Robotics clubs and teaching centres need a small servo humanoid that students can program, take on stage and enter in contests. It must walk, stand on one foot, wave and dance. Each centre owns several robots, runs them most weekdays and pays for its own repairs. A worn joint drive must therefore be replaceable at a classroom table with hand tools and no soldering.

The robot works indoors on dry, level floors. It will fall often, forwards and backwards. Students will hold a limb while it moves, and a jammed joint or crushed lead must not start a fire. One switch on the body must stop every drive. Routines are taught from a PC over the centres' USB Micro-B leads, then run without the PC. The centres' chargers and bench supplies are for 6 V.

It is a middle-priced product: clubs compare it with kits, but expect it to last several years. The maker is a small robotics firm with a general workshop and an electronics bench. Regional suppliers offer machining, casting, moulding, printing, sheet work and finishing.

| Target | Value |
|---|---|
| Yearly volume | 300 |
| Powered axes | 17 |
| Height, standing straight | at most 400 mm |
| Width, arms down | at most 210 mm |
| Mass, ready to run | at most 1.8 kg |
| Load on one outstretched hand | 50 g |
| Raising an arm from hanging to level | at most 0.5 s |
| Supply, mean draw while dancing | 6 V, 18 W |
| Running time at that draw | 0.3 h |

---

## Standing on one foot sets the torque

I size the legs at 1.8 kg, and the arms with 50 g at the fingertips. I allow 0.35 kg for each leg. The hip roll axes are 68 mm apart, so when one foot lifts, the standing hip carries the trunk at 34 mm and the other leg at 68 mm:

9.81 × (1.1 × 0.034 + 0.35 × 0.068) = 0.60 N m.

The second case is a student blocking a limb. Brackets and screws then see the servo's full stall torque, and the wiring its stall current.

## Spending seventeen axes

The neck takes one. Each arm has shoulder pitch, shoulder roll and elbow. Each leg has hip roll, hip pitch, knee, ankle pitch and ankle roll.

| Choice | Taken | Alternative | Why it loses |
|---|---|---|---|
| Last two axes | elbows | hip yaw | straight arms wave poorly; the price is turning by shuffling |
| Drives | one servo type | larger hip servos | a second spare and second bracket family for one load case |
| Leg joints | supported on both sides | horn side only | 17.7 N at about 25 mm puts 0.44 N m of tilt on the servo's bearings |
| Links | folded sheet | moulded links | many tools for 300 sets a year |
| Battery | five NiMH cells | two lithium cells | 7.4 V doesn't suit the 6 V equipment |

## One servo against nine kinds of joint

The servo has a 40 × 20 mm case without ears, metal gears, an M3 thread opposite its output and a driver that cuts a lasting stall. At 6 V it stalls at 1.47 N m and turns at 375°/s without load. I take a third of stall, 0.5 N m, as lasting torque.

| Axis | Need, N m | Working |
|---|---|---|
| Neck | small | vertical axis, inertia only |
| Shoulder pitch, roll | 0.15 | 9.81 × (0.15 kg × 0.0535 + 0.05 × 0.14) |
| Elbow | 0.11 | forearm and load, all taken at 86 mm |
| Hip roll | 0.60 | as above, trunk upright |
| Hip pitch | 0.49 | level bow, arms at the sides, two legs: 1.1 × 9.81 × 0.09 / 2 |
| Knee | 0.42 | squat, shin at 60°: 0.9 × 9.81 × 0.055 × sin 60° |
| Ankle pitch | 0.50 | 17.7 N × 28 mm, the furthest that a held pose may put the mass centre from the axis |
| Ankle roll | 0.12 | mass centre 7 mm from the axis |

Of these, only hip roll exceeds the lasting torque, but hip pitch and ankle pitch have no margin left. The taught poses therefore tilt the trunk over the standing leg and put that side's arm out. I estimate 0.47 N m held and 0.55 N m for a moment as the foot lifts; both need testing. If the servos overheat at hip or ankle, those axes need a stronger type.

## Holding a servo that has no ears

Except at the neck, four M2 × 35 case screws pass through the bracket and end in the servo's lid. At stall each carries 1470 / (4 × 18.4) = 20 N. In the limb brackets, a flared fork in the opposite cheek holds the output collar.

The next link is a yoke round the servo. Its horn arm takes four M2 screws on a 15 mm circle, 49 N each at stall. Its other arm turns on a 6.4 mm acetal bush in a 6.5 mm hole. Fourteen joints have this second bearing. The neck and shoulder pitch joints go without one. Their horns also bear the link's tilt, and so are aluminium instead of acetal.

At hip and ankle, two yokes stand back to back at right angles. Their roll and pitch axes are 45 mm apart, and both yokes share one outline and one set of folds.

## Keeping the legs short

Ankle, shin, thigh and hip measure 45, 55, 65 and 45 mm between axes. The roll servo lies on the sole, with its axis 14.5 mm above the floor. In the thigh both servos lean 30° forward towards the middle, so at 120° of knee bend the yoke stands square to the knee servo. This costs room at the hip, where the front strip of the bracket has to lie close to the servo.

Each sole is 105 × 72 mm and reaches 47 mm outward but only 25 mm inward. That leaves 18 mm between the soles.

## A trunk that is mostly servos

Two sheet frames stand 39.4 mm apart. The hip roll and shoulder pitch servos sit between them, which keeps the shoulders narrow. The neck servo is itself the head.

The battery stands between the hips and slides out aft once its strap is open. On the back it would take the controller's place and pull the weight aft.

The stop is a small rocker that carries only 6 mA; two transistors cut the servo current. It sits in a well, 2.3 mm below the cover's back, so that a fall doesn't press it.

All 17 servos stalled draw 6 / (3/17 + 0.07) = 24 A. A 15 A fuse opens if that lasts, and each servo lead has its own resettable fuse.

## Leads that must bend with the joints

Leg leads run up the inner sides and are tied near each joint. Each arm's two leads are tied to the shoulder yoke and to a lug on the controller, with a loop between for ±90° of pitch. Fifteen nylon ties hold these and the battery wires.

## What 300 sets a year allow

| Pieces | Material | Process and its demands |
|---|---|---|
| 19 bracket designs, 29 pieces | aluminium 5052-H32, but 6061-T6 for the ten leg yokes; mostly 1.5 mm, forearms 2, shoulder brackets 1 | laser and brake; inside radius equals thickness; leg yokes folded as T4, then aged to T6; threads and pivot holes finished in jigs; anodised |
| Pivot bushes | acetal | turned; runs dry |
| Chest shield, shoulder guards, back cover | ABS | injection moulded; drafted walls |
| Eyes | ABS sheet | laser cut |
| Controller | FR4 | four-layer board, soldered parts |
| Servos, horns, battery, switch, connectors, lamps, screws, ties | various | bought |

## Building it, and getting back in

Each limb servo slides into its bracket before the yoke goes round it. The trunk starts with the back frame, hip servos and shoulder drives. The chest frame follows, carrying head and battery tray. Then come legs, arms, controller, chest shield, guards, leads, back cover and battery.

Limb servos come out after their horn, bush and case screws. Hip roll and shoulder pitch servos need the legs, the chest shield and the chest frame off; shoulder pitch also needs that arm and the controller off, which is the longest repair. Spares should be stocked with leads cut and plugs crimped. The neck horn is screwed on from under the deck, so a new neck servo also needs the chest frame off, and eyes glued on.

## Check against the brief

| Target | Verdict |
|---|---|
| 300 a year | not shown: 17 × 300 = 5100 servos and 29 × 300 = 8700 brackets need suppliers' capacity, and the moulding tools have to be costed |
| 17 axes | met: 1 + 2 × 3 + 2 × 5 = 17 |
| Height 400 mm | met: 353 mm |
| Width 210 mm | met: about 190 mm over the arm leads |
| Mass 1.8 kg | specified at 1.5 kg; parts add up to an estimated 1.63 kg, so the specification must be raised or 0.13 kg saved; to be weighed |
| 50 g on a hand | the drives suffice, with 0.15 of 0.5 N m; the shoulder pitch servo's own bearings carry the tilt, to be tested; the hand carries or pushes but can't grip |
| Arm raised in 0.5 s | about 0.27 s at loaded speed, plus acceleration; to be tested |
| 6 V, 18 W | 6 V met, 5 × 1.2 V; 3 A mean draw to be tested |
| 0.3 h | 7.2 Wh / 18 W = 0.4 h nominal; to be tested |
| Standing on one foot, walking | to be tested; no sensor corrects a slip |
| Falls and blocked limbs | to be tested; I estimate 160 MPa in the shoulder yoke at 2 N m, against a yield of about 190; a leg yoke's web is the weak spot, where two 2.2 mm screw holes leave 15.6 of its 20 mm, with 1470 / (15.6 × 1.5² / 3) = 126 MPa of shear at stall and 171 MPa at 2 N m, before countersinking; 5052-H32 yields in shear at about 110, so the ten leg yokes are of 6061-T6, which does so at about 275 / √3 = 159; a blow beyond 1.9 N m may still twist them, so 2 N m is missed; 2 mm sheet would hold more, but costs about 30 g, longer web screws and pivot bushes, and room at the servo's spline, which the horn arm clears by only 0.3 mm; this stays open, and the web must be thickened or widened before release |
| Jammed joint, crushed lead | fused, but a jammed servo draws only 6 / 3 = 2 A and its own fuse is sure to trip only at 3 A, so it could go on heating at 12 W; the servo is therefore bought with a driver that cuts a lasting stall, which may narrow the choice of suppliers; to be tested |
| Drive change without soldering | met with spares prepared as above; it takes new cable ties, and glue at the neck |
| One stop switch | it turns off the transistors that feed every drive; to be tested, also with a transistor failed shorted, for which the circuit must show that the other alone cuts the current; there are no brakes, so the robot sags |
| USB, running alone | the board has holes for the socket and start button; to be tested |
| Several years of use | not shown; wear of gears, bushes and leads, and the battery's cycles, to be tested at weekday use |
| Middle price | not costed; parts, tools and labour have to be priced against kits |

Two further trade-offs remain. Servo plugs have no key, though a reversed one only swaps pulse and ground; that this does no harm is to be tested. Six bracket designs also need left and right versions.

design.py (build123d, millimetres) builds the pieces and their assembly, and ends with product, the parts list, where each made piece names the folder of its shop programs. Its other words: bodies: what moves as one, the first standing still; joins: how the copies of a body hold; joints: a tree, each at 0 in the pose drawn; flexible: thin and springy; cables: drawn only; order: each copy with the way it comes from, and how far; show: about six seconds of the product at work; yearly: how many are made in a year; spec: the ratings, loads, sizes and flows of such a product; drives: what moves each axis; tools: tool points with their payload; balances: it walks, flies, swims or balances. Part 1 of 2:

FILE: design.py
"""AR-100"Dobrynya": a 17-axis humanoid of hobby servos in folded aluminium brackets."""

import math
from collections import defaultdict
from functools import cache

from build123d import *


# Sheet, bent at an inside radius of one thickness. The brackets bear a stalled servo; the flat hands are thicker for that, and the shoulder brackets inside the trunk lighter
T, HAND_T, LIGHT_T = 1.5, 2, 1
BEND_R = T
M2, M2_CLEAR, M3, M3_CLEAR = 2, 2.2, 3, 3.4  # M2 is tapped through the sheet
SINK, SUNK_HEAD, SUNK_L = 3.8, 3.5, 3  # countersunk M2 screws join sheet to sheet, and their cones centre the one on the other
WAFER_HEAD, WAFER_H, WAFER_L = 4, 0.6, 4
CLINCH_HOLE = 4.2  # for M3 self-clinching nuts and standoffs

# Robot servo: the standard 40 x 20 x 40.5 case without ears, with a thread for an idler opposite the output. Its output is +z, its long end -x; z = 0 is the middle of its bracket
SERVO_W = 20
SERVO_NEAR, SERVO_FAR = 10, 30
SERVO_H = 36
INNER = 19.7  # half of a bracket's inside width
OUTER = INNER + T
GEAR_DECK_TOP, COLLAR_TOP, SPLINE_TOP = 19.2, 20.8, 23.7
COLLAR_D = 12
SPLINE_D, SPLINE_TEETH, SPLINE_FOOT = 5.9, 25, 17  # 25T servo spline with an M3 centre thread
CASE_SCREWS = [(x, y) for x in (7, -27) for y in (-7, 7)]
LID_SEAM, CASE_THREAD, CASE_SCREW_L = 28.5, 35.6, 35  # from the floor: the case screws pass bracket, floor and middle, and end in the lid's threads
PIVOT_THREAD = 7  # a pivot screw goes 6 deep, 5.5 at the elbows
LEAD_X = -17  # where the lead leaves the case's bottom
LEAD_Z = 4 - INNER  # where it leaves the near end instead, on the head and the feet
SERVO_RATED, SERVO_PEAK, SERVO_SPEED = 0.5, 1.47, 375  # at 6 V: lasting (taken as a third of stall), stalled, and without load

# Horn and pivot. The horn's four holes fit their screws without play, so that the shanks bear what friction doesn't
HORN_D, HORN_T, HUB_D, HUB_PLAY = 22, 2, 9, 0.1
HORN_CIRCLE = 15
SPARE_HOLE, PALE_CIRCLES = 1.4, (12, 17)  # a plastic horn has unused holes between its screws: one circle of them on the black, two on the pale
CENTRE_SCREW_SINK = 1.5
LEAD_IN = 0.3  # chamfer on collar, spline, hub and bush
PIVOT_D, PIVOT_PLAY, PIVOT_FLANGE_D, PIVOT_FLANGE_T = 6.5, 0.1, 8, 0.8  # an acetal bush, which runs dry in the anodised arm
PIVOT_L, PIVOT_BORE = 3.7, 3.2

# Yokes
ARM_W = 20
HORN_ARM, PIVOT_ARM = 24, 22.9  # inner faces of the two arms; the pivot arm has 0.7 of room inside and 0.5 outside
ELBOW_ARM = PIVOT_ARM + HAND_T - T
YOKE_DEPTH, YOKE_SLANT = 22.5, 8
WEB_SCREWS = [(y, z) for y in (-5, 5) for z in (-7, 7)]  # in a pitch yoke's web; a roll yoke is crossed under it, back to back
SHOULDER_UP, SHOULDER_DOWN, SHOULDER_CORNER = 21, 12, 6
SHOULDER_TIE = (15, -4)  # where an arm's leads are tied to the pivot arm
HORN_FACE = HORN_ARM + T + HORN_T

# Servo brackets
WEB, HAND_WEB = SERVO_W / 2 + 2 * T, SERVO_W / 2 + 2 * HAND_T  # outer face of the web, from the servo's axis
FORK_W, FORK_FLARE = COLLAR_D + 0.4, 3
SLIDE = 45  # the servos of arms and shins slide in at this angle to their length
BIG_HOLE, SMALL_HOLE = 21, 8
WEB_HOLES = [(-10.5, 5, BIG_HOLE), (2.5, -12, SMALL_HOLE), (-23, -12, SMALL_HOLE)]  # along, across, diameter
SHIN_GAP, SHIN_TAB = 1, 1  # room between the servo and the tabs over it; the tabs end so far from the middle
THIGH_KINK = 60
THIGH_HEM, THIGH_STRIP = 1.5, 14.5
STRIP_FACE = SERVO_W / 2 + 0.3 + T  # the strip above the thigh's crease lies close, so that the leg can rise level
THIGH_HOLE, THIGH_HOLE_X = 20, -22.5
THIGH_EYELET, THIGH_EYELET_Z = 7, 12
JOGGLE_FROM, JOGGLE_TO = -31, -38
WRIST, FINGER_L, FINGER_BEND, FINGER_TIP_W = 55.5, 36, 31, 37
PALM_HOLE, PALM_X = 26, -39.5
FOREARM_HOLES = [(-7, -3, 18), (2.5, 12, 6.5), (-17, 12, 6.5)]
FINGER_SLOTS, FINGER_SLOT_W, FINGER_PITCH = 4, 5, 8
FOOT_TOE = 34
SOLE_T, SOLE_L, SOLE_IN, SOLE_OUT, SOLE_CORNER = T, 105, 25, 47, 14
SOLE_HOLE, SOLE_HOLE_PITCH = 26, (32, 68)  # lightening holes
SOLE_SCREWS = [(x, y) for x in (-3, 25) for y in (-13, 13)]  # outward and aft of the ankle

# Skeleton
LEG_X = 34
ANKLE_Z = SOLE_T + WEB
CROSS = 2 * YOKE_DEPTH
SHIN = SERVO_FAR + SHIN_GAP + T + YOKE_DEPTH
THIGH = 65
UPPER_ARM = 53.5
SHOULDER_X, SHOULDER_Z = 77.5, 69.5  # heights in the trunk count from the hip roll axes
DECK_Z = 83.5

SHIN_LEAN, KNEE_BEND, HIP_BEND = 18, 23, 9.5
ARM_POSE = {1: (0, 21, 9), -1: (5, 24, 9)}  # left, right: shoulder forward, shoulder out, elbow in

# Trunk
PITCH_SERVO_X = SHOULDER_X - YOKE_DEPTH - HORN_ARM
TRUNK_HALF = PITCH_SERVO_X + OUTER
WING_Z, WAIST_Z, PELVIS_HALF, PELVIS_Z = 37, 30, 44, -13.2
FRAME_SCREW, SHIELD_SCREW = (20, 47), (36, 54)  # x, z
GUARD_X, GUARD_W, GUARD_T, GUARD_SCREWS, GUARD_FLOOR = 44, 21, 2.8, (-10, 12), 1.5
GUARD_LINE = [(-29.5, 73), (-21, 89.5), (-4, 92), (17, 89.5), (23, DECK_Z)]
LAMP_HOLE_Z, GROMMET_HOLE, GROMMET_BORE, GROMMET_D, GROMMET_LIP = 60.5, 12, 8, 16, 2  # for the lamps' leads
CHEST_WINDOW, DECK_WINDOW = (0, 28.5, 44), (24, 0, 22)  # lightening holes: two coordinates and a diameter

# Battery: five 2/3 A cells stand on a tray between the hips, and slide out aft when their strap is opened
CELL_D, PACK_H, PACK_Z, PACK_PLAY = 17, 30, -8.5, 0.5
PACK_L, PACK_W = CELL_D * (1 + math.sqrt(3)), 2 * CELL_D
STRAP_W, STRAP_T = 10, 1
TRAY_HALF, TRAY_HIGH, TRAY_SCREW = 17, 0, (11, -3.5)  # its front tabs are screwed to the chest frame, and its rear end lies on the back frame's sill

# Chest shield. Its rays run out from the disc: angle from the top, then radius, half width and height at root and tip
WALL, DRAFT = 2, 3
DISC_Z, DISC_R, DISC_H = 35.5, 30, 18
VANES, VANE_IN, VANE_OUT, VANE_W, VANE_FLOOR, DISC_CEILING = 24, 21, 27, 2.4, 15.9, 14.7
RAY_DRAFT = 5
COLLAR_RAY = (0, (24, 14, 16), (41.5, 20, 1.5))
LAMP_RAY = (36, (26, 9, 17), (49.5, 13.3, 5.3))
POCKET_RAY = (63, (26, 7.5, 17.5), (54.5, 12.5, 6))
SIDE_RAY = (101, (26, 8.5, 16), (53, 7.5, 3.5))
BELLY_RAY = (180, (22, 18, 16.7), (49.5, 14.5, 16.7))
POCKET = [(5.2, 32.5, 1), (9.4, 51.8, 1)]  # half width, radius, corner
LAMP_R, LAMP_SEAT = 43, 6
SCREW_FLOOR = 2
GATE_W, GATE_H = 6, 1.4  # a land under the belly plate, where the gate is cut off
EYE_D, EYE_T, EYE_Y, EYE_Z, PUPIL_D, PUPIL_OFF = 8.5, 1, 4.8, -9, 3, 1.4

# Back cover and controller
COVER_HALF, COVER_LOW, COVER_TOP, COVER_DEPTH = 46, 23.5, 82, 36
COVER_CORNER, COVER_BAY = 36.5, (39.5, 70.5)  # half width beside the screws, and the heights between which it is full width
COVER_SCREWS = [(x, z) for x in (-41, 41) for z in (35, 75)]
LOW_OPENING, TOP_OPENING, PORT_NOTCH, SIDE_NOTCH_H = 63, 32, (54, 17), 14  # ways out for the leads; the notch also frees the USB socket and the start button
SWITCH_L, SWITCH_W, SWITCH_RIM, SWITCH_DEPTH, SWITCH_TILT = 15, 10.5, 1.5, 10.5, 11  # snap-in rocker switch
SWITCH_Z, SWITCH_CUT_L, SWITCH_CUT_W = 53.5, 13.5, 8.5
SWITCH_TABS, SWITCH_TAB_W, SWITCH_TAB_L = (0, 5), 2.8, 6
WELL_L, WELL_W, WELL_DEPTH = 22, 18, 6  # the rocker ends 2.3 below the cover's back, on which the robot lies and falls
BOARD_W, BOARD_H, BOARD_T, BOARD_Z, BOARD_CORNER = 66, 49, 1.6, 53.5, 2
LUG_X, LUG_LOW, LUG_HIGH, LUG_TIE_X = 42.5, -10, 13, 38.5  # a lug on each side of the board takes the leads' ties
BOARD_HOLE = 3.2
BOARD_HOLES = [(x, y) for x in (-29, 29) for y in (-20.5, 20.5)]
STANDOFF_L = 8
PIN_PITCH, PIN_HOLE, PLUG_L = 2.54, 1, 14  # 2.54 mm servo plugs
HEADER_PITCH, HEADER_Y, LOW_HEADERS, TOP_HEADERS = 3.7, 18.5, 12, 5
HEADERS = [((k - (n - 1) / 2) * HEADER_PITCH, y) for n, y in ((LOW_HEADERS, -HEADER_Y), (TOP_HEADERS, HEADER_Y)) for k in range(n)]
PH_PITCH, PH_HOLE, PH_FLOOR, PH_H, PH_MATED = 2, 0.75, 1.15, 6, 8  # JST PH, two poles, shrouded and keyed
PH_SOCKETS = {"left lamp": (-11.5, 20, -90), "right lamp": (11.5, 20, 90), "switch": (28, -13.4, 0)}  # x, y, turn
POWER_X, POWER_Y, POWER_PITCH, POWER_HOLE = -30.2, -6.5, 7.8, 2.5  # the battery wires are soldered in
FUSE_X, FUSE_Y, FUSE_PINS, FUSE_HOLE = -26, 4.2, (9.92, 3.4), 1.78  # holder for a mini blade fuse
USB_X, USB_Y, USB_HOLES = 20.2, 20.75, [(2.5, -0.8, 0.8), (3.875, 1.95, 1.2), (3.725, -1.85, 1.4)]  # USB Micro-B socket; its mouth looks up, at the board's edge
START_X, START_Y, START_HOLES = -20.2, 21.5, [(2.25, 0, 1), (3.5, -2.49, 1.3)]  # angled 6 mm button, whose stem stands out of the cover's top
T_PLUG_W, T_PLUG_H, T_PLUG_L, T_SOCKET_L, T_BLADE_L = 13, 8, 7, 15, 8  # T-type battery connector

# Leads and ties
CORE_D, LEAD_D, POWER_D = 1.1, 2.4, 3.2  # one core of a lead, three laid together, a battery wire of 2 mm2
LANE, LANE_PITCH = 29, 2.4  # a bundle runs so far from its servos' middle, clear of the pivot screws
TIE_X, TIE_W, TIE_T, TIE_HOLE = 17.3, 2.5, 0.9, 3
TIE_PLAY = 0.1
LEAD_SPAN, POWER_SPAN = (2 * (d + TIE_PLAY) for d in (LEAD_D, POWER_D))  # inside a tie round two leads, or two battery wires
LUG_TIES = [(-LUG_TIE_X, LUG_HIGH, LEAD_SPAN), (LUG_TIE_X, LUG_HIGH, LEAD_SPAN), (-LUG_TIE_X, LUG_LOW, POWER_SPAN)]  # x, the edge that it goes round, span
LUG_HOLES = [(x, edge - math.copysign(span + TIE_T / 2, edge)) for x, edge, span in LUG_TIES]

MIN = (Align.CENTER, Align.CENTER, Align.MIN)
MAX = (Align.CENTER, Align.CENTER, Align.MAX)
MITRE = THIGH / 2 / math.cos(math.radians(THIGH_KINK / 2))  # from either axis of the thigh to its kink
HIP_SERVO = Pos(-MITRE, 0) * Rot(0, 0, 180 - THIGH_KINK) * Pos(MITRE, 0)  # in the knee servo's frame
KNEE_CREASE, HIP_CREASE = (MITRE + (other - own * math.cos(math.radians(THIGH_KINK))) / math.sin(math.radians(THIGH_KINK)) for own, other in ((WEB, STRIP_FACE), (STRIP_FACE, WEB)))
EYELET_X = THIGH_STRIP / 2 - HIP_CREASE


def frame(z, x, at=(0, 0, 0)):
    return Plane(origin=at, x_dir=x, z_dir=z).location


def level(z):
    return Plane.XY.offset(z)


def front(y):
    """The plane at y with x and z as its axes; it faces -y."""
    return Plane.XZ.offset(-y)


def folded(plane, *line, t=T):
    """The section of a folded sheet, from the corners of its middle line."""
    points = [Vector(*p) for p in line]
    ways = [(b - a).normalized() for a, b in zip(points, points[1:])]
    normals = [Vector(-w.Y, w.X) for w in ways]
    mitres = [normals[0], *[(a + b) / (1 + a.dot(b)) for a, b in zip(normals, normals[1:])], normals[-1]]
    sides = [[p + m * side * t / 2 for p, m in zip(points, mitres)] for side in (1, -1)]
    with BuildSketch(plane) as section:
        Polygon(*sides[1], *sides[0][::-1], align=None)
        for left, right, a, b in zip(sides[0][1:], sides[1][1:], ways, ways[1:]):
            inside, outside = (left, right) if a.cross(b).Z > 0 else (right, left)
            fillet(section.vertices().sort_by_distance(inside)[0], t)
            fillet(section.vertices().sort_by_distance(outside)[0], 2 * t)
    return section.sketch


def outline(plane, *corners):
    """A polygon; a third number rounds that corner."""
    with BuildSketch(plane) as shape:
        Polygon(*[c[:2] for c in corners], align=None)
        for x, y, radius in [c for c in corners if len(c) > 2]:
            fillet(shape.vertices().sort_by_distance((x, y, 0))[0], radius)
    return shape.sketch


def both_sides(*corners):
    """The corners of an outline's +x half, followed by their mirror images."""
    return [*corners, *[(-c[0], *c[1:]) for c in corners[::-1]]]


def holes(plane, spots):
    """Circles, each as x, y, diameter."""
    with BuildSketch(plane) as shape:
        for x, y, d in spots:
            with Locations((x, y)):
                Circle(d / 2)
    return shape.sketch


def horn_holes(plane):
    """Room for a horn's hub, and its four tapped holes."""
    with BuildSketch(plane) as shape:
        Circle(HUB_D / 2 + HUB_PLAY)
        with PolarLocations(HORN_CIRCLE / 2, 4):
            Circle(M2 / 2)
    return shape.sketch


def servo_holes(plane, pivot=True, plug=False):
    """Under a servo: its four case screws, the pivot screw, and a slot that passes its plug."""
    with BuildSketch(plane) as shape:
        with Locations(*CASE_SCREWS):
            Circle(M2_CLEAR / 2)
        if pivot:
            Circle(M3_CLEAR / 2)
        if plug:
            with Locations((LEAD_X, 0)):
                SlotOverall(10, 4, rotation=90)
    return shape.sketch


def fork(plane, angle=0):
    """The flared slot in which a servo's collar slides home; it opens at this angle to x."""
    seat, mouth = FORK_W / 2, FORK_W / 2 + INNER * math.tan(math.radians(FORK_FLARE))
    with BuildSketch(plane) as shape:
        Circle(seat)
        Polygon((0, -seat), (INNER, -mouth), (INNER, mouth), (0, seat), align=None, rotation=angle)
    return shape.sketch


def countersunk(plane, spots):
    """Room for countersunk screws, whose heads lie in this plane."""
    with BuildPart() as room:
        for x, y in spots:
            section = Plane(plane.location * Pos(x, y) * Plane.XZ.location)
            revolve(outline(section, (0, 0), (0, -T), (M2_CLEAR / 2, -T), (M2_CLEAR / 2, (M2_CLEAR - SINK) / 2), (SINK / 2, 0)), Axis(section.origin, plane.z_dir))
    return room.part


def lead_notch(plane, angle):
    """Lets the lead under a servo follow, as its collar slides along a fork of this angle."""
    edge, floor = math.copysign(SERVO_W / 2 + 1, angle), -math.copysign(3.5, angle)
    far, near = LEAD_X - 2.5, LEAD_X + 2
    return outline(plane, (far, edge), (far, floor, 2), (near, floor, 2), (near + (edge - floor) / math.tan(math.radians(angle)), edge))


def channel(x, t=T):
    """The section of a servo bracket at x: the web lies at -y, and its bends clear the servo."""
    web, side = -SERVO_W / 2 - 1.5 * t, INNER + t / 2
    return folded(Plane.YZ.offset(x), (SERVO_W / 2, side), (web, side), (web, -side), (SERVO_W / 2, -side), t=t)


def yoke_section(y):
    web, horn, pivot = YOKE_DEPTH - T / 2, HORN_ARM + T / 2, -PIVOT_ARM - T / 2
    return folded(front(y), (-ARM_W, horn), (web - YOKE_SLANT, horn), (web, horn - YOKE_SLANT), (web, pivot), (-ARM_W, pivot))


def spline(plane, play=0):
    radii = (SPLINE_D / 2 + play, SPLINE_D / 2 - 0.3 + play)
    return outline(plane, *[tuple(Vector(radii[k % 2], 0).rotate(Axis.Z, 180 * k / SPLINE_TEETH))[:2] for k in range(2 * SPLINE_TEETH)])


def other_hand(part):
    with BuildPart() as other:
        add(part)
        mirror(about=Plane.XZ, mode=Mode.REPLACE)
    return other.part


# Folded brackets


@cache
def plain_yoke():
    with BuildPart() as yoke:
        extrude(yoke_section(0), ARM_W / 2, both=True)
        with BuildSketch():
            with Locations((YOKE_DEPTH, 0)):
                SlotCenterToCenter(2 * YOKE_DEPTH, ARM_W)
        extrude(amount=HORN_FACE, both=True, mode=Mode.INTERSECT)
        extrude(horn_holes(level(HORN_ARM)), T, mode=Mode.SUBTRACT)
        extrude(holes(level(-PIVOT_ARM), [(0, 0, PIVOT_D)]), -T, mode=Mode.SUBTRACT)
    return yoke.part


@cache
def make_yoke():
    with BuildPart() as yoke:
        add(plain_yoke())
        add(countersunk(Plane.ZY.offset(T - YOKE_DEPTH), [(z, y) for y, z in WEB_SCREWS]), mode=Mode.SUBTRACT)
    return yoke.part


@cache
def make_roll_yoke():
    with BuildPart() as yoke:
        add(plain_yoke())
        extrude(holes(Plane.YZ.offset(YOKE_DEPTH), [(z, y, M2) for y, z in WEB_SCREWS]), -T, mode=Mode.SUBTRACT)
    return yoke.part


@cache
def make_left_shoulder_yoke():
    with BuildPart() as yoke:
        extrude(yoke_section(SHOULDER_DOWN), SHOULDER_DOWN + SHOULDER_UP)
        nose = ARM_W / 2 + 0.5
        side = [(YOKE_DEPTH + 1, SHOULDER_DOWN), (-nose, SHOULDER_DOWN, nose), (-nose, -4, nose), (SHOULDER_CORNER, -SHOULDER_UP, 2), (YOKE_DEPTH + 1, -SHOULDER_UP)]
        extrude(outline(Plane.XY, *side), HORN_FACE, both=True, mode=Mode.INTERSECT)
        extrude(horn_holes(level(HORN_ARM)), T, mode=Mode.SUBTRACT)
        eyelets = [(SHOULDER_TIE[0], SHOULDER_TIE[1] + side * (LEAD_SPAN + TIE_T) / 2, TIE_HOLE) for side in (1, -1)]
        extrude(holes(level(-PIVOT_ARM), [(0, 0, PIVOT_D), *eyelets]), -T, mode=Mode.SUBTRACT)
        extrude(horn_holes(Plane.YZ.offset(YOKE_DEPTH)), -T, mode=Mode.SUBTRACT)
    return yoke.part


@cache
def make_left_upper_arm():
    with BuildPart() as arm:
        extrude(channel(SERVO_NEAR), -SERVO_NEAR - SERVO_FAR + 1)
        for side, far in ((1, HORN_ARM), (-1, ELBOW_ARM)):  # each flange steps out and becomes an arm of the elbow
            near, out = side * (INNER + T / 2), side * (far + T / 2)
            extrude(folded(Plane.XZ, (0, near), (JOGGLE_FROM, near), (JOGGLE_TO, out), (-UPPER_ARM, out)), ARM_W / 2, both=True)
        extrude(holes(level(HORN_ARM), [(-UPPER_ARM, 0, ARM_W)]), T)
        extrude(holes(level(-ELBOW_ARM), [(-UPPER_ARM, 0, ARM_W)]), -T)
        extrude(horn_holes(Plane((-UPPER_ARM, 0, HORN_ARM))), T, mode=Mode.SUBTRACT)
        extrude(holes(level(-ELBOW_ARM), [(-UPPER_ARM, 0, PIVOT_D)]), -T, mode=Mode.SUBTRACT)
        extrude(fork(level(INNER), SLIDE), T, mode=Mode.SUBTRACT)
        extrude(servo_holes(level(-OUTER)) + lead_notch(level(-OUTER), SLIDE), T, mode=Mode.SUBTRACT)
        extrude(holes(front(-WEB), WEB_HOLES), -T, mode=Mode.SUBTRACT)
    return arm.part


@cache
def make_left_forearm():
    web, half, outer = HAND_T / 2 - HAND_WEB, SERVO_W / 2, INNER + HAND_T
    fingers = Plane(Pos(-WRIST, web) * Rot(0, 0, 180 - FINGER_BEND) * Rot(90, 0, 0))
    tip = fingers.from_local_coords((FINGER_L, 0, 0))
    with BuildPart() as arm:
        extrude(channel(SERVO_NEAR, HAND_T), -SERVO_NEAR - SERVO_FAR)
        extrude(outline(level(INNER), (-7, half), (-SERVO_FAR, half), (-SERVO_FAR, 1.5 - half)), HAND_T, mode=Mode.SUBTRACT)
        extrude(folded(Plane.XY, (-SERVO_FAR - HAND_T, web), (-WRIST, web), (tip.X, tip.Y), t=HAND_T), outer, both=True)
        extrude(folded(Plane.XY, (-SERVO_FAR, web), (-SERVO_FAR - HAND_T, web), t=HAND_T), INNER - HAND_T, both=True)  # leaves a relief at each bend
        for side in (1, -1):
            taper = [(3, side * outer), (FINGER_L, side * outer), (FINGER_L, side * FINGER_TIP_W / 2)]
            extrude(outline(fingers, *taper), HAND_T, both=True, mode=Mode.SUBTRACT)
        fillet(arm.edges().filter_by(Axis((0, 0, 0), fingers.z_dir)).sort_by(Axis.X)[:2], 2)
        with BuildSketch(fingers):
            with Locations((FINGER_L / 2 + 0.5, 0)), GridLocations(0, FINGER_PITCH, 1, FINGER_SLOTS):
                RectangleRounded(FINGER_L - 7, FINGER_SLOT_W, 1)
        extrude(amount=HAND_T, both=True, mode=Mode.SUBTRACT)
        extrude(holes(front(-HAND_WEB), [*FOREARM_HOLES, (PALM_X, 0, PALM_HOLE)]), -HAND_T, mode=Mode.SUBTRACT)
        extrude(fork(level(INNER), SLIDE), HAND_T, mode=Mode.SUBTRACT)
        extrude(servo_holes(level(-outer)) + lead_notch(level(-outer), SLIDE), HAND_T, mode=Mode.SUBTRACT)
    return arm.part


@cache
def make_left_thigh():
    web, half, lean = T / 2 - WEB, SERVO_W / 2, math.tan(math.radians(THIGH_KINK / 2))
    upper = lambda x, y, *r: (*tuple((HIP_SERVO * Pos(x, y)).position)[:2], *r)
    end = KNEE_CREASE - 4
    with BuildPart() as thigh:
        extrude(channel(-THIGH_HEM), THIGH_HEM - end)
        for z, nose, edge in ((-OUTER, 1, half), (INNER, 8, 7.5)):  # the outer cheek is rounded and notched for the yokes' slants
            cheek = [(SERVO_NEAR, half, nose), (half * lean - MITRE, half, 1), upper(SERVO_NEAR, -half, nose), upper(SERVO_NEAR, half, nose),
                     upper(-11, half), upper(-17, edge), upper(-20, edge), upper(-SERVO_FAR, half), (-MITRE - half * lean, -half), (SERVO_NEAR, -half, nose)]
            extrude(outline(level(z), *cheek), T)
        extrude(folded(Plane.XY, (-end, web), (-end - T, web)), INNER - BEND_R, both=True)
        extrude(folded(Plane.XY, (-end - T, web), (T / 2 * lean - KNEE_CREASE, web), upper(THIGH_STRIP - HIP_CREASE, STRIP_FACE - T / 2)), INNER - 0.3, both=True)
        face = [(THIGH_HOLE_X, 0, THIGH_HOLE), *[(-THIGH_HEM - 0.5, side * THIGH_EYELET_Z, THIGH_EYELET) for side in (1, -1)]]
        extrude(holes(front(-WEB), face), -T, mode=Mode.SUBTRACT)
        strip = Plane(HIP_SERVO * front(STRIP_FACE).location)
        extrude(holes(strip, [(EYELET_X, side * THIGH_EYELET_Z, THIGH_EYELET) for side in (1, -1)]), T, mode=Mode.SUBTRACT)
        for servo, rear in ((Location(), 90 - THIGH_KINK / 2), (HIP_SERVO, THIGH_KINK / 2 - 90)):  # the forks open straight back, and so hold the collars along the leg
            floor = Plane(servo * Pos(0, 0, -OUTER))
            extrude(fork(floor.offset(OUTER + INNER), rear), T, mode=Mode.SUBTRACT)
            extrude(servo_holes(floor) + lead_notch(floor, rear), T, mode=Mode.SUBTRACT)
        extrude(holes(Plane(HIP_SERVO * Pos(0, 0, -OUTER)), [(EYELET_X, 0, 4)]), T, mode=Mode.SUBTRACT)  # for the cable tie
    return thigh.part


@cache
def make_left_shin():
    top = -SERVO_FAR - SHIN_GAP - T / 2
    end = SERVO_FAR - 1
    with BuildPart() as shin:
        extrude(channel(SERVO_NEAR), -SERVO_NEAR - end)
        for side in (1, -1):  # two tabs carry the knee yoke
            cheek = side * (INNER + T / 2)
            extrude(folded(Plane.XZ, (0, cheek), (top, cheek), (top, side * SHIN_TAB)), SERVO_W / 2, both=True)
        brow = [(-end, INNER - BEND_R), (-end, BEND_R - INNER), (top - T / 2, BEND_R - INNER), (top - T / 2, 14), (-end - 0.5, INNER - BEND_R)]
        extrude(outline(front(-WEB), *brow), -T)
        extrude(holes(front(-WEB), WEB_HOLES), -T, mode=Mode.SUBTRACT)
        extrude(fork(level(INNER), SLIDE), T, mode=Mode.SUBTRACT)
        extrude(servo_holes(level(-OUTER)) + lead_notch(level(-OUTER), SLIDE), T, mode=Mode.SUBTRACT)
        extrude(holes(Plane.YZ.offset(top + T / 2), [(*at, M2) for at in WEB_SCREWS]), -T, mode=Mode.SUBTRACT)
    return shin.part


@cache
def make_right_foot_bracket():
    half = SERVO_W / 2
    with BuildPart() as foot:
        extrude(channel(SERVO_NEAR), -SERVO_NEAR - FOOT_TOE)
        extrude(outline(level(INNER), (-6, half), (-FOOT_TOE, half), (-FOOT_TOE, 1.5 - half)), T, mode=Mode.SUBTRACT)
        extrude(outline(level(-OUTER), (-SERVO_FAR, half), (-FOOT_TOE, half), (-FOOT_TOE, 1.5 - half), (-SERVO_FAR - 1, 1.5 - half)), T, mode=Mode.SUBTRACT)
        extrude(fork(level(INNER)), T, mode=Mode.SUBTRACT)
        extrude(servo_holes(level(-OUTER)), T, mode=Mode.SUBTRACT)
        extrude(holes(front(-WEB), [(-x, y, M2) for x, y in SOLE_SCREWS]), -T, mode=Mode.SUBTRACT)
    return foot.part


@cache
def make_right_shoulder_yoke():
    return other_hand(make_left_shoulder_yoke())


@cache
def make_right_upper_arm():
    return other_hand(make_left_upper_arm())


@cache
def make_right_forearm():
    return other_hand(make_left_forearm())


@cache
def make_right_thigh():
    return other_hand(make_left_thigh())


@cache
def make_right_shin():
    return other_hand(make_left_shin())


@cache
def make_left_foot_bracket():
    return other_hand(make_right_foot_bracket())


@cache
def make_sole():
    half, cut = SOLE_L / 2, SOLE_CORNER
    fore = [(-SOLE_IN, cut / 2 - half, 5), (cut / 2 - SOLE_IN, -half, 5), (SOLE_OUT - cut, -half, 8), (SOLE_OUT, cut - half, 8)]
    with BuildPart() as sole:
        extrude(outline(Plane.XY, *fore, *[(x, -y, r) for x, y, r in fore[::-1]]), SOLE_T)
        with Locations(((SOLE_OUT - SOLE_IN) / 2 - 1, 0)), GridLocations(*SOLE_HOLE_PITCH, 2, 2):
            Hole(SOLE_HOLE / 2)
        with Locations(*[Pos(x, y) * Rot(180, 0, 0) for x, y in SOLE_SCREWS]):
            CounterSinkHole(M2_CLEAR / 2, SINK / 2, counter_sink_angle=90)
    return sole.part


# Trunk, in its own frame: the origin lies between the hip roll axes


def hip_servo(side):
    return frame((0, -1, 0), (0, 0, -1), (side * LEG_X, 0, 0))


def pitch_servo(side):
    return frame((side, 0, 0), (0, 0, 1), (side * PITCH_SERVO_X, 0, SHOULDER_Z))


NECK_SERVO = frame((0, 0, -1), (0, 1, 0), (0, 0, DECK_Z + HORN_ARM))


def pairs(d, *spots):
    return [(side * x, z, d) for x, z in spots for side in (1, -1)]


@cache
def make_chest_frame():
    face, wing, flat = T / 2 - OUTER, TRUNK_HALF - T / 2, TRUNK_HALF - T - BEND_R
    top = DECK_Z - T - BEND_R - T
    with BuildPart() as chest:
        extrude(folded(level(WING_Z), (-wing, INNER), (-wing, face), (wing, face), (wing, INNER)), top - WING_Z)
        extrude(folded(Plane.YZ, (face, top), (face, DECK_Z - T / 2), (OUTER, DECK_Z - T / 2)), flat, both=True)  # neck deck
        pelvis = both_sides((flat, WING_Z), (flat, WING_Z - 2), (PELVIS_HALF, WAIST_Z, 3), (PELVIS_HALF, PELVIS_Z, 8))
        extrude(outline(front(-INNER), *pelvis), T)
        openings = [*pairs(FORK_W, (LEG_X, 0)), *pairs(M3_CLEAR, FRAME_SCREW, SHIELD_SCREW), (0, LAMP_HOLE_Z, GROMMET_HOLE), CHEST_WINDOW]
        extrude(holes(front(-INNER), openings), T, mode=Mode.SUBTRACT)
        add(countersunk(front(-OUTER), [(side * TRAY_SCREW[0], TRAY_SCREW[1]) for side in (1, -1)]), mode=Mode.SUBTRACT)
        for side in (1, -1):
            extrude(fork(Plane(pitch_servo(side) * Pos(0, 0, INNER)), -90 * side), T, mode=Mode.SUBTRACT)
        extrude(horn_holes(level(DECK_Z)), -T, mode=Mode.SUBTRACT)
        extrude(holes(level(DECK_Z), [*pairs(M2, *[(GUARD_X, y) for y in GUARD_SCREWS]), *pairs(DECK_WINDOW[2], DECK_WINDOW[:2])]), -T, mode=Mode.SUBTRACT)
    return chest.part


@cache
def make_back_frame():
    top = DECK_Z - T
    edge = both_sides((6, top - 7, 2), (6, top), (TRUNK_HALF, top, 2), (TRUNK_HALF, WING_Z, 2), (COVER_HALF, WAIST_Z, 3), (COVER_HALF, 18, 3), (PELVIS_HALF, 12, 3), (PELVIS_HALF, PELVIS_Z, 8))
    posts = [(x, BOARD_Z + y) for x, y in BOARD_HOLES]
    hatch = [(PACK_L / 2 + PACK_PLAY, PACK_Z - T, 2), (PACK_L / 2 + PACK_PLAY, PACK_Z + PACK_H + STRAP_T + PACK_PLAY, 2)]
    with BuildPart() as back:
        extrude(outline(front(OUTER), *edge), T)
        openings = [*pairs(M3_CLEAR, FRAME_SCREW, SHIELD_SCREW), *[(x, z, CLINCH_HOLE) for x, z in posts + COVER_SCREWS]]
        extrude(holes(front(OUTER), openings), T, mode=Mode.SUBTRACT)
        for window in (hatch, ((13, 35, 4), (13, 53, 3), (28, 58, 3), (24, 68, 3))):
            extrude(outline(front(OUTER), *both_sides(*window)), T, mode=Mode.SUBTRACT)
        for side in (1, -1):
            extrude(servo_holes(Plane(hip_servo(side) * Pos(0, 0, -OUTER)), plug=True), T, mode=Mode.SUBTRACT)
    return back.part


@cache
def make_shoulder_bracket():  # in its servo's frame; it also ties the two frames together
    side, floor, reach = INNER - LIGHT_T / 2, -INNER - LIGHT_T / 2, SHIELD_SCREW[0] + 6 - PITCH_SERVO_X
    with BuildPart() as bracket:
        extrude(folded(Plane.YZ.offset(SERVO_NEAR - 0.5), (side, reach), (side, floor), (-side, floor), (-side, reach), t=LIGHT_T), 0.5 - SERVO_NEAR - SERVO_FAR)
        extrude(outline(Plane.XZ, (SERVO_NEAR, -12), (SERVO_NEAR, reach), (-10, reach)), INNER, both=True, mode=Mode.SUBTRACT)
        nuts = [(z - SHOULDER_Z, x - PITCH_SERVO_X, CLINCH_HOLE) for x, z in (FRAME_SCREW, SHIELD_SCREW)]
        extrude(holes(Plane.XZ, nuts), INNER, both=True, mode=Mode.SUBTRACT)
        extrude(servo_holes(level(-INNER), pivot=False, plug=True), -LIGHT_T, mode=Mode.SUBTRACT)
    return bracket.part


@cache
def make_battery_tray():
    side, floor = INNER - T / 2, PACK_Z - T / 2
    with BuildPart() as tray:
        extrude(folded(Plane.YZ, (-side, TRAY_HIGH), (-side, floor), (OUTER, floor)), TRAY_HALF, both=True)
        with BuildSketch(level(PACK_Z - T)):  # notches for the strap
            with GridLocations(0, 2 * OUTER, 1, 2):
                RectangleRounded(STRAP_W + 1, 2 * (OUTER - PACK_W / 2 + T), 0.5)
        extrude(amount=PACK_H, mode=Mode.SUBTRACT)
        extrude(holes(front(-INNER), pairs(M2, TRAY_SCREW)), -T, mode=Mode.SUBTRACT)
    return tray.part


# Covers


def ray(angle, root, tip, wall=0):
    """One ray of the shield, or the room inside it."""
    (r0, w0, h0), (r1, w1, h1) = root, tip
    turn, slope = Rot(0, 0, -angle), math.atan2(h0 - h1, r1 - r0)
    roof = Plane(turn * Pos(0, r0, h0) * Rot(-math.degrees(slope), 0, 0)).offset(-wall)
    with BuildPart() as body:
        extrude(outline(Plane(turn), *both_sides((w0 - wall, r0 - 2 * wall), (w1 - wall, r1 - wall))), DISC_CEILING if wall else DISC_H, taper=RAY_DRAFT)
        split(bisect_by=roof, keep=Keep.BOTTOM)
    return body.part


def rays(*kinds):
    return [(side * angle, root, tip) for angle, root, tip in kinds for side in ((1, -1) if angle % 180 else (1,))]


def lamp_seat(side):
    return Rot(0, 0, -side * LAMP_RAY[0]) * Pos(0, LAMP_R, LAMP_SEAT)


SHIELD = frame((0, -1, 0), (1, 0, 0), (0, -OUTER, DISC_Z))


@cache
def shield_outside():
    with BuildPart() as shield:
        with BuildSketch(Plane.XZ):
            with BuildLine():
                Polyline((0, DISC_H + 3.5), (0, 0), (DISC_R + 1.5, 0), (DISC_R, DISC_H - 0.3), (DISC_R - 0.7, DISC_H + 0.3), (VANE_OUT + 1.2, DISC_H + 0.3), (VANE_OUT + 0.5, DISC_H - 0.7),
                         (VANE_IN - 0.6, DISC_H + 0.3), (VANE_IN - 1.2, DISC_H + 1.3), (VANE_IN - 2.4, DISC_H + 1.3), (VANE_IN - 3, DISC_H + 0.7), (12, DISC_H + 1.3))
                TangentArc((0, DISC_H + 3.5), (12, DISC_H + 1.3), tangent=(1, 0))
            make_face()
        revolve(axis=Axis.Z)
        add([ray(*r) for r in rays(COLLAR_RAY, LAMP_RAY, POCKET_RAY, SIDE_RAY, BELLY_RAY)])
        with Locations((0, 0.6 - BELLY_RAY[2][0])):
            Box(GATE_W, 1.4, GATE_H, align=MIN)
        with BuildSketch(level(VANE_FLOOR)):
            with PolarLocations((VANE_IN + VANE_OUT) / 2, VANES):
                Rectangle(VANE_OUT - VANE_IN - 0.4, VANE_W)
        extrude(amount=3, taper=-DRAFT, mode=Mode.SUBTRACT)
        for side in (1, -1):
            floor = Plane(Rot(0, 0, -side * POCKET_RAY[0]) * Pos(0, 0, SCREW_FLOOR))
            extrude(outline(floor, *both_sides(*POCKET)), DISC_H, taper=-1.5, mode=Mode.SUBTRACT)
            extrude(holes(Plane(lamp_seat(side)), [(0, 0, 3.1)]), LAMP_SEAT, mode=Mode.SUBTRACT)
        extrude(holes(Plane.XY, pairs(M3_CLEAR, (SHIELD_SCREW[0], SHIELD_SCREW[1] - DISC_Z))), SCREW_FLOOR, mode=Mode.SUBTRACT)
    return shield.part


@cache
def shield_inside():
    with BuildPart() as room:
        section = [(0, 0), (DISC_R + 1.5 - WALL, 0), (DISC_R + 0.2 - WALL, DISC_CEILING), (VANE_IN - 1.5, DISC_CEILING), (VANE_IN - 2.5, DISC_H - 1.4), (11, DISC_H - 0.6), (4, DISC_H + 1.2), (0, DISC_H + 1.2)]
        revolve(outline(Plane.XZ, *section), Axis.Z)
        add([ray(*r, WALL) for r in rays(COLLAR_RAY, LAMP_RAY, SIDE_RAY, BELLY_RAY)])
        for side in (1, -1):
            extrude(holes(Plane(lamp_seat(side)), [(0, 0, 6)]), 3, taper=-DRAFT, mode=Mode.SUBTRACT)
            extrude(holes(Plane(lamp_seat(side)), [(0, 0, 4.2)]), -3)
    return room.part


@cache
def make_chest_shield():
    with BuildPart() as shield:
        add(shield_outside())
        add(shield_inside(), mode=Mode.SUBTRACT)
    return shield.part


def guard_underside():
    (y0, z0), (y1, z1), (y2, z2), (y3, z3), (y4, z4) = GUARD_LINE
    return [(y4 - 1.3 * GUARD_T, z4), (y3 - GUARD_T / 2, z3 - GUARD_T, 2.5), (y2, z2 - GUARD_T, 17.5), (y1 + 0.7 * GUARD_T, z1 - GUARD_T, 1), (y0 + GUARD_T, z0)]


@cache
def guard_wells():
    with BuildPart() as wells:
        extrude(holes(level(DECK_Z), [(0, y, M2_CLEAR) for y in GUARD_SCREWS]), GUARD_FLOOR)
        extrude(holes(level(DECK_Z + GUARD_FLOOR), [(0, y, WAFER_HEAD + 0.6) for y in GUARD_SCREWS]), 8, taper=-1)
    return wells.part


@cache
def make_shoulder_guard():
    (y0, z0), (y1, z1), (y2, z2), (y3, z3), (y4, z4) = GUARD_LINE
    half, lean = GUARD_W / 2, (z2 - z0) * math.tan(math.radians(1))
    with BuildPart() as guard:
        extrude(outline(Plane.YZ, (y0, z0), (y1, z1, 2), (y2, z2, 20), (y3, z3, 5), (y4 - 0.05, z4 + GUARD_FLOOR), (y4, z4), *guard_underside()), half, both=True)
        extrude(outline(Plane.XZ, *both_sides((half, z0), (half - lean, z2))), 2 * y0, both=True, mode=Mode.INTERSECT)
        extrude(holes(level(DECK_Z), [(0, y, WAFER_HEAD + 3.6) for y in GUARD_SCREWS]), z3 - DECK_Z - 0.5, taper=-1)  # posts
        add(guard_wells(), mode=Mode.SUBTRACT)
    return guard.part


BACK = frame((0, 1, 0), (-1, 0, 0), (0, OUTER, 0))  # on the back frame: z aft, y up


def cover_plan(inset):
    (low, high), convex, concave = COVER_BAY, 4.6 - inset, 1.5 + inset
    corner, half = COVER_CORNER - inset, COVER_HALF - inset
    return outline(Plane.XY, *both_sides((corner, COVER_LOW + inset, convex), (corner, low + inset, concave), (half, low + inset, convex),
                                         (half, high - inset, convex), (corner, high - inset, concave), (corner, COVER_TOP - inset, convex)))


def switch_well(wall):
    """The floor of the well round the switch, or its underside."""
    with BuildSketch(level(COVER_DEPTH - WELL_DEPTH - wall)) as floor:
        with Locations((0, SWITCH_Z)):
            RectangleRounded(WELL_W + 2 * wall, WELL_L + 2 * wall, 3 + wall)
    return floor.sketch


@cache
def cover_outside():
    with BuildPart() as cover:
        extrude(cover_plan(0), COVER_DEPTH, taper=DRAFT)
        fillet(cover.faces().sort_by(Axis.Z)[-1].edges(), WALL)
        (_, low), (_, high) = COVER_SCREWS[:2]
        extrude(outline(Plane.XY, *both_sides((COVER_HALF + 0.5, low - 4.5, 3), (COVER_HALF + 0.5, high + 4.5, 3))), SCREW_FLOOR, taper=DRAFT)  # ears
        extrude(holes(Plane.XY, [(x, y, M3_CLEAR) for x, y in COVER_SCREWS]), SCREW_FLOOR, mode=Mode.SUBTRACT)
        extrude(switch_well(0), WELL_DEPTH, taper=-DRAFT, mode=Mode.SUBTRACT)
        with BuildSketch(level(COVER_DEPTH - WELL_DEPTH)):
            with Locations((0, SWITCH_Z)):
                Rectangle(SWITCH_CUT_W, SWITCH_CUT_L + 0.2)
        extrude(amount=-WALL, mode=Mode.SUBTRACT)
        with BuildSketch(level(COVER_DEPTH)):
            with Locations((-22, SWITCH_Z), (22, SWITCH_Z)), GridLocations(0, 5, 1, 5):  # vents, also for the buzzer
                SlotOverall(16, 2)
        extrude(amount=-WALL, mode=Mode.SUBTRACT)
    return cover.part


@cache
def cover_inside():
    with BuildPart() as room:
        extrude(cover_plan(WALL), COVER_DEPTH - WALL, taper=DRAFT)
        fillet(room.faces().sort_by(Axis.Z)[-1].edges(), WALL / 4)
        extrude(switch_well(WALL), WELL_DEPTH, taper=-DRAFT, mode=Mode.SUBTRACT)
        for width, height, z in ((LOW_OPENING, COVER_DEPTH - WALL, COVER_LOW), (TOP_OPENING, COVER_DEPTH - WALL, COVER_TOP), (*PORT_NOTCH, COVER_TOP)):
            extrude(outline(Plane.XY, *both_sides((width / 2, z - 7), (width / 2, z + 7))), height, taper=DRAFT)
        with BuildSketch():  # notches beside the board's lugs
            for x, edge, span in LUG_TIES:
                with Locations((math.copysign(COVER_HALF, x), BOARD_Z + edge - math.copysign(span / 2, edge))):
                    Rectangle(10, span + 2)
        extrude(amount=SIDE_NOTCH_H, taper=DRAFT)
    return room.part


@cache
def make_back_cover():
    with BuildPart() as cover:
        add(cover_outside())
        add(cover_inside(), mode=Mode.SUBTRACT)
    return cover.part


@cache
def make_eye():
    with BuildPart() as eye:
        Cylinder(EYE_D / 2, EYE_T, align=MIN)
        extrude(holes(Plane.XY, [(PUPIL_OFF, 0, PUPIL_D)]), EYE_T, mode=Mode.SUBTRACT)
    return eye.part


@cache
def make_pivot_bush():
    bore, r, top = PIVOT_BORE / 2, (PIVOT_D - PIVOT_PLAY) / 2, PIVOT_L + PIVOT_FLANGE_T
    with BuildPart() as bush:
        section = [(bore, 0), (r - LEAD_IN, 0), (r, LEAD_IN), (r, PIVOT_L), (PIVOT_FLANGE_D / 2, PIVOT_L), (PIVOT_FLANGE_D / 2, top), (bore, top)]
        revolve(outline(Plane.XZ, *section), Axis.Z)
    return bush.part


@cache
def board_outline():
    half, high, r = BOARD_W / 2, BOARD_H / 2, BOARD_CORNER
    return outline(Plane.XY, *both_sides((half, -high, r), (half, LUG_LOW, r / 2), (LUG_X, LUG_LOW, r), (LUG_X, LUG_HIGH, r), (half, LUG_HIGH, r / 2), (half, high, r)))


@cache
def make_controller():
    with BuildPart() as board:
        with BuildSketch():
            add(board_outline())
            with Locations(*BOARD_HOLES):
                Circle(BOARD_HOLE / 2, mode=Mode.SUBTRACT)
            with Locations(*LUG_HOLES):
                Circle(TIE_HOLE / 2, mode=Mode.SUBTRACT)
            with Locations(*HEADERS), GridLocations(0, PIN_PITCH, 1, 3):
                Circle(PIN_HOLE / 2, mode=Mode.SUBTRACT)
            with Locations(*[Pos(x, y) * Rot(0, 0, turn) for x, y, turn in PH_SOCKETS.values()]), GridLocations(PH_PITCH, 0, 2, 1):
                Circle(PH_HOLE / 2, mode=Mode.SUBTRACT)
            with Locations((POWER_X, POWER_Y)), GridLocations(0, POWER_PITCH, 1, 2):
                Circle(POWER_HOLE / 2, mode=Mode.SUBTRACT)
            with Locations((FUSE_X, FUSE_Y)), GridLocations(*FUSE_PINS, 2, 2):
                Circle(FUSE_HOLE / 2, mode=Mode.SUBTRACT)
            for x, y, legs in ((USB_X, USB_Y, USB_HOLES), (START_X, START_Y, START_HOLES)):
                for across, up, d in legs:
                    with Locations((x, y + up)), GridLocations(2 * across, 0, 2, 1):
                        Circle(d / 2, mode=Mode.SUBTRACT)
        extrude(amount=BOARD_T)
    return board.part


# Bought parts


@cache
def make_servo_case():
    middle, length = (SERVO_NEAR - SERVO_FAR) / 2, SERVO_NEAR + SERVO_FAR
    with BuildPart() as case:
        with Locations((middle, 0, -INNER)):
            Box(length, SERVO_W, SERVO_H, align=MIN)
        fillet(case.edges().filter_by(Axis.Z), 1.2)
        chamfer(case.edges().group_by(Axis.Z)[0] + case.edges().group_by(Axis.Z)[-1], 0.4)
        for z in (2.5 - INNER, LID_SEAM - INNER):  # seams between floor, middle and lid
            with BuildSketch(level(z)):
                with Locations((middle, 0)):
                    Rectangle(length + 1, SERVO_W + 1)
                    RectangleRounded(length - 0.5, SERVO_W - 0.5, 1, mode=Mode.SUBTRACT)
            extrude(amount=0.3, mode=Mode.SUBTRACT)
        deck = lambda z, x, y: outline(level(z), (SERVO_NEAR - 1, y, y - 1), (x, y, 1.5), (x, -y, 1.5), (SERVO_NEAR - 1, -y, y - 1))
        loft([deck(SERVO_H - INNER, -26, 8.8), deck(GEAR_DECK_TOP, -24, 8.2)])
        extrude(holes(level(GEAR_DECK_TOP), [(0, 0, COLLAR_D)]), COLLAR_TOP - GEAR_DECK_TOP)
        chamfer(case.edges().sort_by(Axis.Z)[-1], LEAD_IN)
        extrude(holes(level(COLLAR_TOP), [(0, 0, SPLINE_D + 0.1)]), SPLINE_FOOT - COLLAR_TOP, mode=Mode.SUBTRACT)
        for d, depth in ((M2_CLEAR, LID_SEAM), (M2, CASE_THREAD)):
            extrude(holes(level(-INNER), [(x, y, d) for x, y in CASE_SCREWS]), depth, mode=Mode.SUBTRACT)
        extrude(holes(level(-INNER), [(0, 0, M3)]), PIVOT_THREAD, mode=Mode.SUBTRACT)
        with Locations((LEAD_X, 0, -INNER)):  # a channel in the floor lays the lead out of the bottom or the near end
            Box(2.6, 5.6, 2, mode=Mode.SUBTRACT)
        with Locations((SERVO_NEAR, 0, LEAD_Z)):
            Box(2, 5.6, 2.6, mode=Mode.SUBTRACT)
    return case.part


@cache
def make_servo_output():
    with BuildPart() as output:
        extrude(holes(level(SPLINE_FOOT), [(0, 0, SPLINE_D)]), COLLAR_TOP - SPLINE_FOOT)
        extrude(spline(level(COLLAR_TOP), -0.01), SPLINE_TOP - COLLAR_TOP)
        revolve(outline(Plane.XZ, (SPLINE_D / 2 - 2 * LEAD_IN, SPLINE_TOP), (SPLINE_D / 2, SPLINE_TOP - LEAD_IN), (SPLINE_D / 2, SPLINE_TOP)), Axis.Z, mode=Mode.SUBTRACT)
        extrude(holes(level(SPLINE_TOP), [(0, 0, M3)]), -5.5, mode=Mode.SUBTRACT)
    return output.part


@cache
def make_metal_horn():  # for the neck and the shoulder pitch axes, which have no pivot opposite: its hub also bears the link's tilt
    with BuildPart() as horn:
        extrude(holes(level(HORN_FACE), [(0, 0, HORN_D)]), -HORN_T)
        chamfer(horn.edges().sort_by(Axis.Z)[-1], 0.4)
        extrude(holes(level(COLLAR_TOP + 0.3), [(0, 0, HUB_D)]), HORN_FACE - HORN_T - COLLAR_TOP - 0.3)
        chamfer(horn.edges().sort_by(Axis.Z)[0], LEAD_IN)
        extrude(spline(level(COLLAR_TOP), 0.01), SPLINE_TOP - COLLAR_TOP, mode=Mode.SUBTRACT)
        with Locations((0, 0, HORN_FACE)):
            CounterBoreHole(1.6, 3.3, CENTRE_SCREW_SINK)
            with PolarLocations(HORN_CIRCLE / 2, 4):
                Hole(M2 / 2, HORN_T)
    return horn.part


def plastic_horn(*circles):
    with BuildPart() as horn:
        add(make_metal_horn())
        with Locations((0, 0, HORN_FACE)):
            for circle in circles:
                with PolarLocations(circle / 2, 4, 45):
                    Hole(SPARE_HOLE / 2, HORN_T)
    return horn.part


@cache
def make_horn():
    return plastic_horn(HORN_CIRCLE)


@cache
def make_pale_horn():
    return plastic_horn(*PALE_CIRCLES)


@cache
def make_screw(d, length, head_d, head_h, socket=0):
    """A pan or button head, with a cross recess or a hexagon socket."""
    rim = head_h * (0.15 if socket else 0.42)
    with BuildPart() as screw:
        section = [(0, -length), (0.38 * d, -length), (d / 2, 0.12 * d - length), (d / 2, 0), (head_d / 2, 0), (head_d / 2, rim)]
        with BuildSketch(Plane.XZ):
            with BuildLine():
                Polyline((0.27 * head_d, head_h), (0, head_h), *section)
                RadiusArc((head_d / 2, rim), (0.27 * head_d, head_h), -0.45 * head_d)
            make_face()
        revolve(axis=Axis.Z)
        with BuildSketch(level(head_h)):
            if socket:
                RegularPolygon(socket / 2, 6, major_radius=False)
            else:
                Rectangle(0.5 * head_d, 0.12 * head_d)
                Rectangle(0.12 * head_d, 0.5 * head_d)
        extrude(amount=-0.6 * head_h, mode=Mode.SUBTRACT)
    return screw.part


@cache
def make_sunk_screw():  # z = 0 is the sheet's face
    rim, cone = (SUNK_HEAD - SINK) / 2, (M2 - SINK) / 2
    with BuildPart() as screw:
        revolve(outline(Plane.XZ, (0, -SUNK_L), (0.38 * M2, -SUNK_L), (M2 / 2, 0.12 * M2 - SUNK_L), (M2 / 2, cone), (SUNK_HEAD / 2, rim), (SUNK_HEAD / 2, 0), (0, 0)), Axis.Z)
        with BuildSketch():
            Rectangle(1.8, 0.45)
            Rectangle(0.45, 1.8)
        extrude(amount=-0.7, mode=Mode.SUBTRACT)
    return screw.part


@cache
def make_clinch_nut():
    with BuildPart() as nut:
        Cylinder(3.15, 1.5, align=MIN)
        Cylinder(CLINCH_HOLE / 2, 0.9, align=MAX)
        Hole(M3 / 2)
    return nut.part


@cache
def make_standoff():
    with BuildPart() as standoff:
        Cylinder(CLINCH_HOLE / 2, STANDOFF_L, align=MIN)
        Hole(M3 / 2)
    return standoff.part


@cache
def make_lamp():
    with BuildPart() as lamp:
        revolve(outline(Plane.XZ, (0, 0), (1.9, 0), (1.9, 1), (1.5, 1), (1.5, 5.16, 1.45), (0, 5.16)), Axis.Z)
        with Locations((-1.25, 0, 0), (1.25, 0, 0)):
            Box(0.5, 0.5, 4, align=MAX)
    return lamp.part


@cache
def make_battery():
    with BuildPart() as pack:
        with BuildSketch(level(PACK_Z)):
            RectangleRounded(PACK_L, PACK_W, CELL_D / 2)
        extrude(amount=PACK_H)
        fillet(pack.edges().filter_by(Plane.XY), 1)
    return pack.part

@cache
def make_battery_strap():  # round the pack and the tray's floor; it opens aft
    half = PACK_W / 2
    with BuildPart() as strap:
        with BuildSketch(Plane.YZ):
            loop = outline(Plane.XY, *both_sides((half - T + 0.05, PACK_Z - T), (half, PACK_Z), (half, PACK_Z + PACK_H, 1)))
            offset(loop, amount=STRAP_T)
            add(loop, mode=Mode.SUBTRACT)
        extrude(amount=STRAP_W / 2, both=True)
    return strap.part


@cache
def make_battery_plug():
    with BuildPart() as plug:
        Box(T_PLUG_H, T_PLUG_W, T_PLUG_L, align=MIN)
        chamfer(plug.edges().filter_by(Axis.Z).group_by(Axis.Y)[0], 1)
        for y, turn in ((T_PLUG_W / 4, 0), (-T_PLUG_W / 5, 90)):  # the blades stand as a T, and so fit one way only
            with Locations(Pos(0, y) * Rot(0, 0, turn)):
                Box(4, 1.2, T_BLADE_L, align=MAX)
    return plug.part


@cache
def make_battery_socket():  # on the pack's wires
    with BuildPart() as socket:
        Box(T_PLUG_H, T_PLUG_W, T_SOCKET_L, align=MAX)
        chamfer(socket.edges().filter_by(Axis.Z).group_by(Axis.Y)[0], 1)
        add(make_battery_plug(), mode=Mode.SUBTRACT)
    return socket.part


@cache
def make_header():
    with BuildPart() as header:
        Box(PIN_PITCH, 3 * PIN_PITCH, PIN_PITCH, align=MIN)
        with Locations((0, 0, -3)), GridLocations(0, PIN_PITCH, 1, 3):
            Box(0.64, 0.64, 11.5, align=MIN)
    return header.part


@cache
def make_ph_socket():
    with BuildPart() as socket:
        extrude(outline(Plane.XY, *both_sides((2.95, -2.8), (2.95, 1.7))), PH_H)
        extrude(outline(level(PH_FLOOR), *both_sides((2.45, -2.3), (2.45, 1.2), (0.55, 1.2), (0.55, 1.7))), PH_H, mode=Mode.SUBTRACT)
        with Locations((0, 0, -3.4)), GridLocations(PH_PITCH, 0, 2, 1):
            Box(0.5, 0.5, 8.4, align=MIN)
    return socket.part


@cache
def make_ph_plug():
    with BuildPart() as plug:
        extrude(outline(level(PH_FLOOR), *both_sides((2.35, -2.2), (2.35, 1.1), (0.45, 1.1), (0.45, 1.7))), PH_MATED - PH_FLOOR)
        extrude(outline(level(PH_MATED), *both_sides((2.9, -2.8), (2.9, 1.7))), -1)
        with Locations((0, 0, PH_FLOOR)), GridLocations(PH_PITCH, 0, 2, 1):
            Box(0.48, 0.48, 4.5, align=MIN, mode=Mode.SUBTRACT)
    return plug.part


@cache
def make_servo_plug():
    with BuildPart() as plug:
        Box(2.6, 7.9, PLUG_L, align=MIN)
        chamfer(plug.edges().filter_by(Axis.Z).group_by(Axis.X)[0], 0.5)
        with GridLocations(0, PIN_PITCH, 1, 3):
            Box(0.62, 0.62, 7, align=MIN, mode=Mode.SUBTRACT)
    return plug.part


def cable_tie(loop, head):
    with BuildPart() as tie:
        with BuildSketch(Plane.YZ):
            Polygon(*loop, align=None)
            offset(amount=TIE_T)
            Polygon(*loop, align=None, mode=Mode.SUBTRACT)
        extrude(amount=TIE_W / 2, both=True)
        with Locations((0, *head)):
            Box(4.4, 4.6, 3.6)
    return tie.part


@cache
def make_yoke_tie():  # in its yoke's frame, drawn round the pivot arm and four leads
    top = -LANE - LEAD_D / 2 - 0.1
    return cable_tie(both_sides((ARM_W / 2, -PIVOT_ARM), (ARM_W / 2, -PIVOT_ARM - T), (2.3 * LANE_PITCH, top)), (ARM_W / 2 - 0.3, top + 0.3))


@cache
def make_thigh_tie():  # through the eyelet and the inner cheek; y = 0 is the middle of the loop
    top, half = -LANE - LEAD_D / 2 - 0.1, STRIP_FACE / 2
    return cable_tie(both_sides((half, -THIGH_EYELET_Z - 2), (half, top)), (half + 2.4, top + 1.2))


@cache
def make_lead_tie(d):  # through a sheet or the board, round two leads of this size; z = 0 is the face that they lie on
    half = d + TIE_PLAY
    return cable_tie(both_sides((half, BOARD_T), (half, -d - TIE_PLAY)), (0, -d - 2))


@cache
def make_grommet():
    bore, groove, rim = GROMMET_BORE / 2, GROMMET_HOLE / 2, GROMMET_D / 2
    with BuildPart() as grommet:
        revolve(outline(Plane.XZ, (bore, GROMMET_LIP, 0.4), (bore, -T - GROMMET_LIP, 0.4), (rim, -T - GROMMET_LIP, 0.8), (rim, -T, 0.8), (groove, -T), (groove, 0), (rim, 0, 0.8), (rim, GROMMET_LIP, 0.8)), Axis.Z)
    return grommet.part


@cache
def make_switch_housing():
    end = SWITCH_CUT_L / 2 - 0.2
    with BuildPart() as housing:
        Box(SWITCH_L, SWITCH_W, SWITCH_RIM, align=MIN)
        fillet(housing.edges().filter_by(Axis.Z), 1)
        chamfer(housing.faces().sort_by(Axis.Z)[-1].edges(), 0.5)
        Box(SWITCH_CUT_L - 0.3, SWITCH_CUT_W - 0.3, SWITCH_DEPTH, align=MAX)
        for side in (1, -1):  # snap wedges, for walls from 0.8 to 2
            extrude(outline(Plane.XZ, (side * end, -0.8), (side * (end + 0.75), -2.4), (side * end, -0.65 * SWITCH_DEPTH)), 0.22 * SWITCH_CUT_W, both=True)
        with Locations((0, 0, -4)):
            Box(SWITCH_CUT_L - 2.3, SWITCH_CUT_W - 1.7, SWITCH_L, align=MIN, mode=Mode.SUBTRACT)
        extrude(holes(Plane.XZ, [(0, SWITCH_RIM / 2, 1.3)]), SWITCH_CUT_W / 2 - 0.4, both=True, mode=Mode.SUBTRACT)
        with Locations(*[(x, 0, -SWITCH_DEPTH) for x in SWITCH_TABS]):
            Box(0.8, SWITCH_TAB_W, SWITCH_TAB_L, align=MAX)
        for x in SWITCH_TABS:
            extrude(holes(Plane.YZ.offset(x), [(0, -SWITCH_DEPTH - 0.6 * SWITCH_TAB_L, SWITCH_TAB_W / 3.5)]), 1, both=True, mode=Mode.SUBTRACT)
    return housing.part


@cache
def make_switch_rocker():  # off
    radius, slope, top = SWITCH_CUT_L / 2 - 1.3, math.tan(math.radians(SWITCH_TILT)), SWITCH_RIM / 2 + 0.3
    section = Plane(Pos(0, 0, SWITCH_RIM / 2) * Rot(0, -SWITCH_TILT, 0) * Plane.XZ.location)
    with BuildPart() as rocker:
        with BuildSketch(section):
            Circle(radius)
            Polygon((0, top), (-radius, top + radius * slope), (-radius, -2), (radius, -2), (radius, top + radius * slope), align=None, mode=Mode.INTERSECT)
        extrude(amount=SWITCH_CUT_W / 2 - 1, both=True)
        extrude(holes(section, [(0, 0, 1.2)]), SWITCH_CUT_W / 2 - 0.45, both=True)
    return rocker.part


# Where the links stand. Side 1 is the robot's left, at +x; each frame has its origin on a joint's axis

X, Y, Z = Vector(1, 0, 0), Vector(0, 1, 0), Vector(0, 0, 1)
SIDES = {1: "left", -1: "right"}
FLIP = Rot(180, 0, 0)


def leg(side):
    foot = Pos(side * LEG_X, 0, ANKLE_Z)
    ankle = foot * Pos(0, 0, CROSS)
    shin = ankle * Rot(SHIN_LEAN, 0, 0)
    thigh = shin * Pos(0, 0, SHIN) * Rot(-KNEE_BEND, 0, 0)
    hip = thigh * Pos(0, 0, THIGH) * Rot(HIP_BEND, 0, 0)
    return foot, ankle, shin, thigh, hip


TRUNK = leg(0)[-1] * Pos(0, 0, CROSS)


def arm(side):
    forward, out, bent = ARM_POSE[side]
    shoulder = TRUNK * Pos(side * SHOULDER_X, 0, SHOULDER_Z) * Rot(-forward, 0, 0)
    upper = shoulder * Rot(0, -side * out, 0)
    return shoulder, upper, upper * Pos(0, 0, -UPPER_ARM) * Rot(0, side * bent, 0)
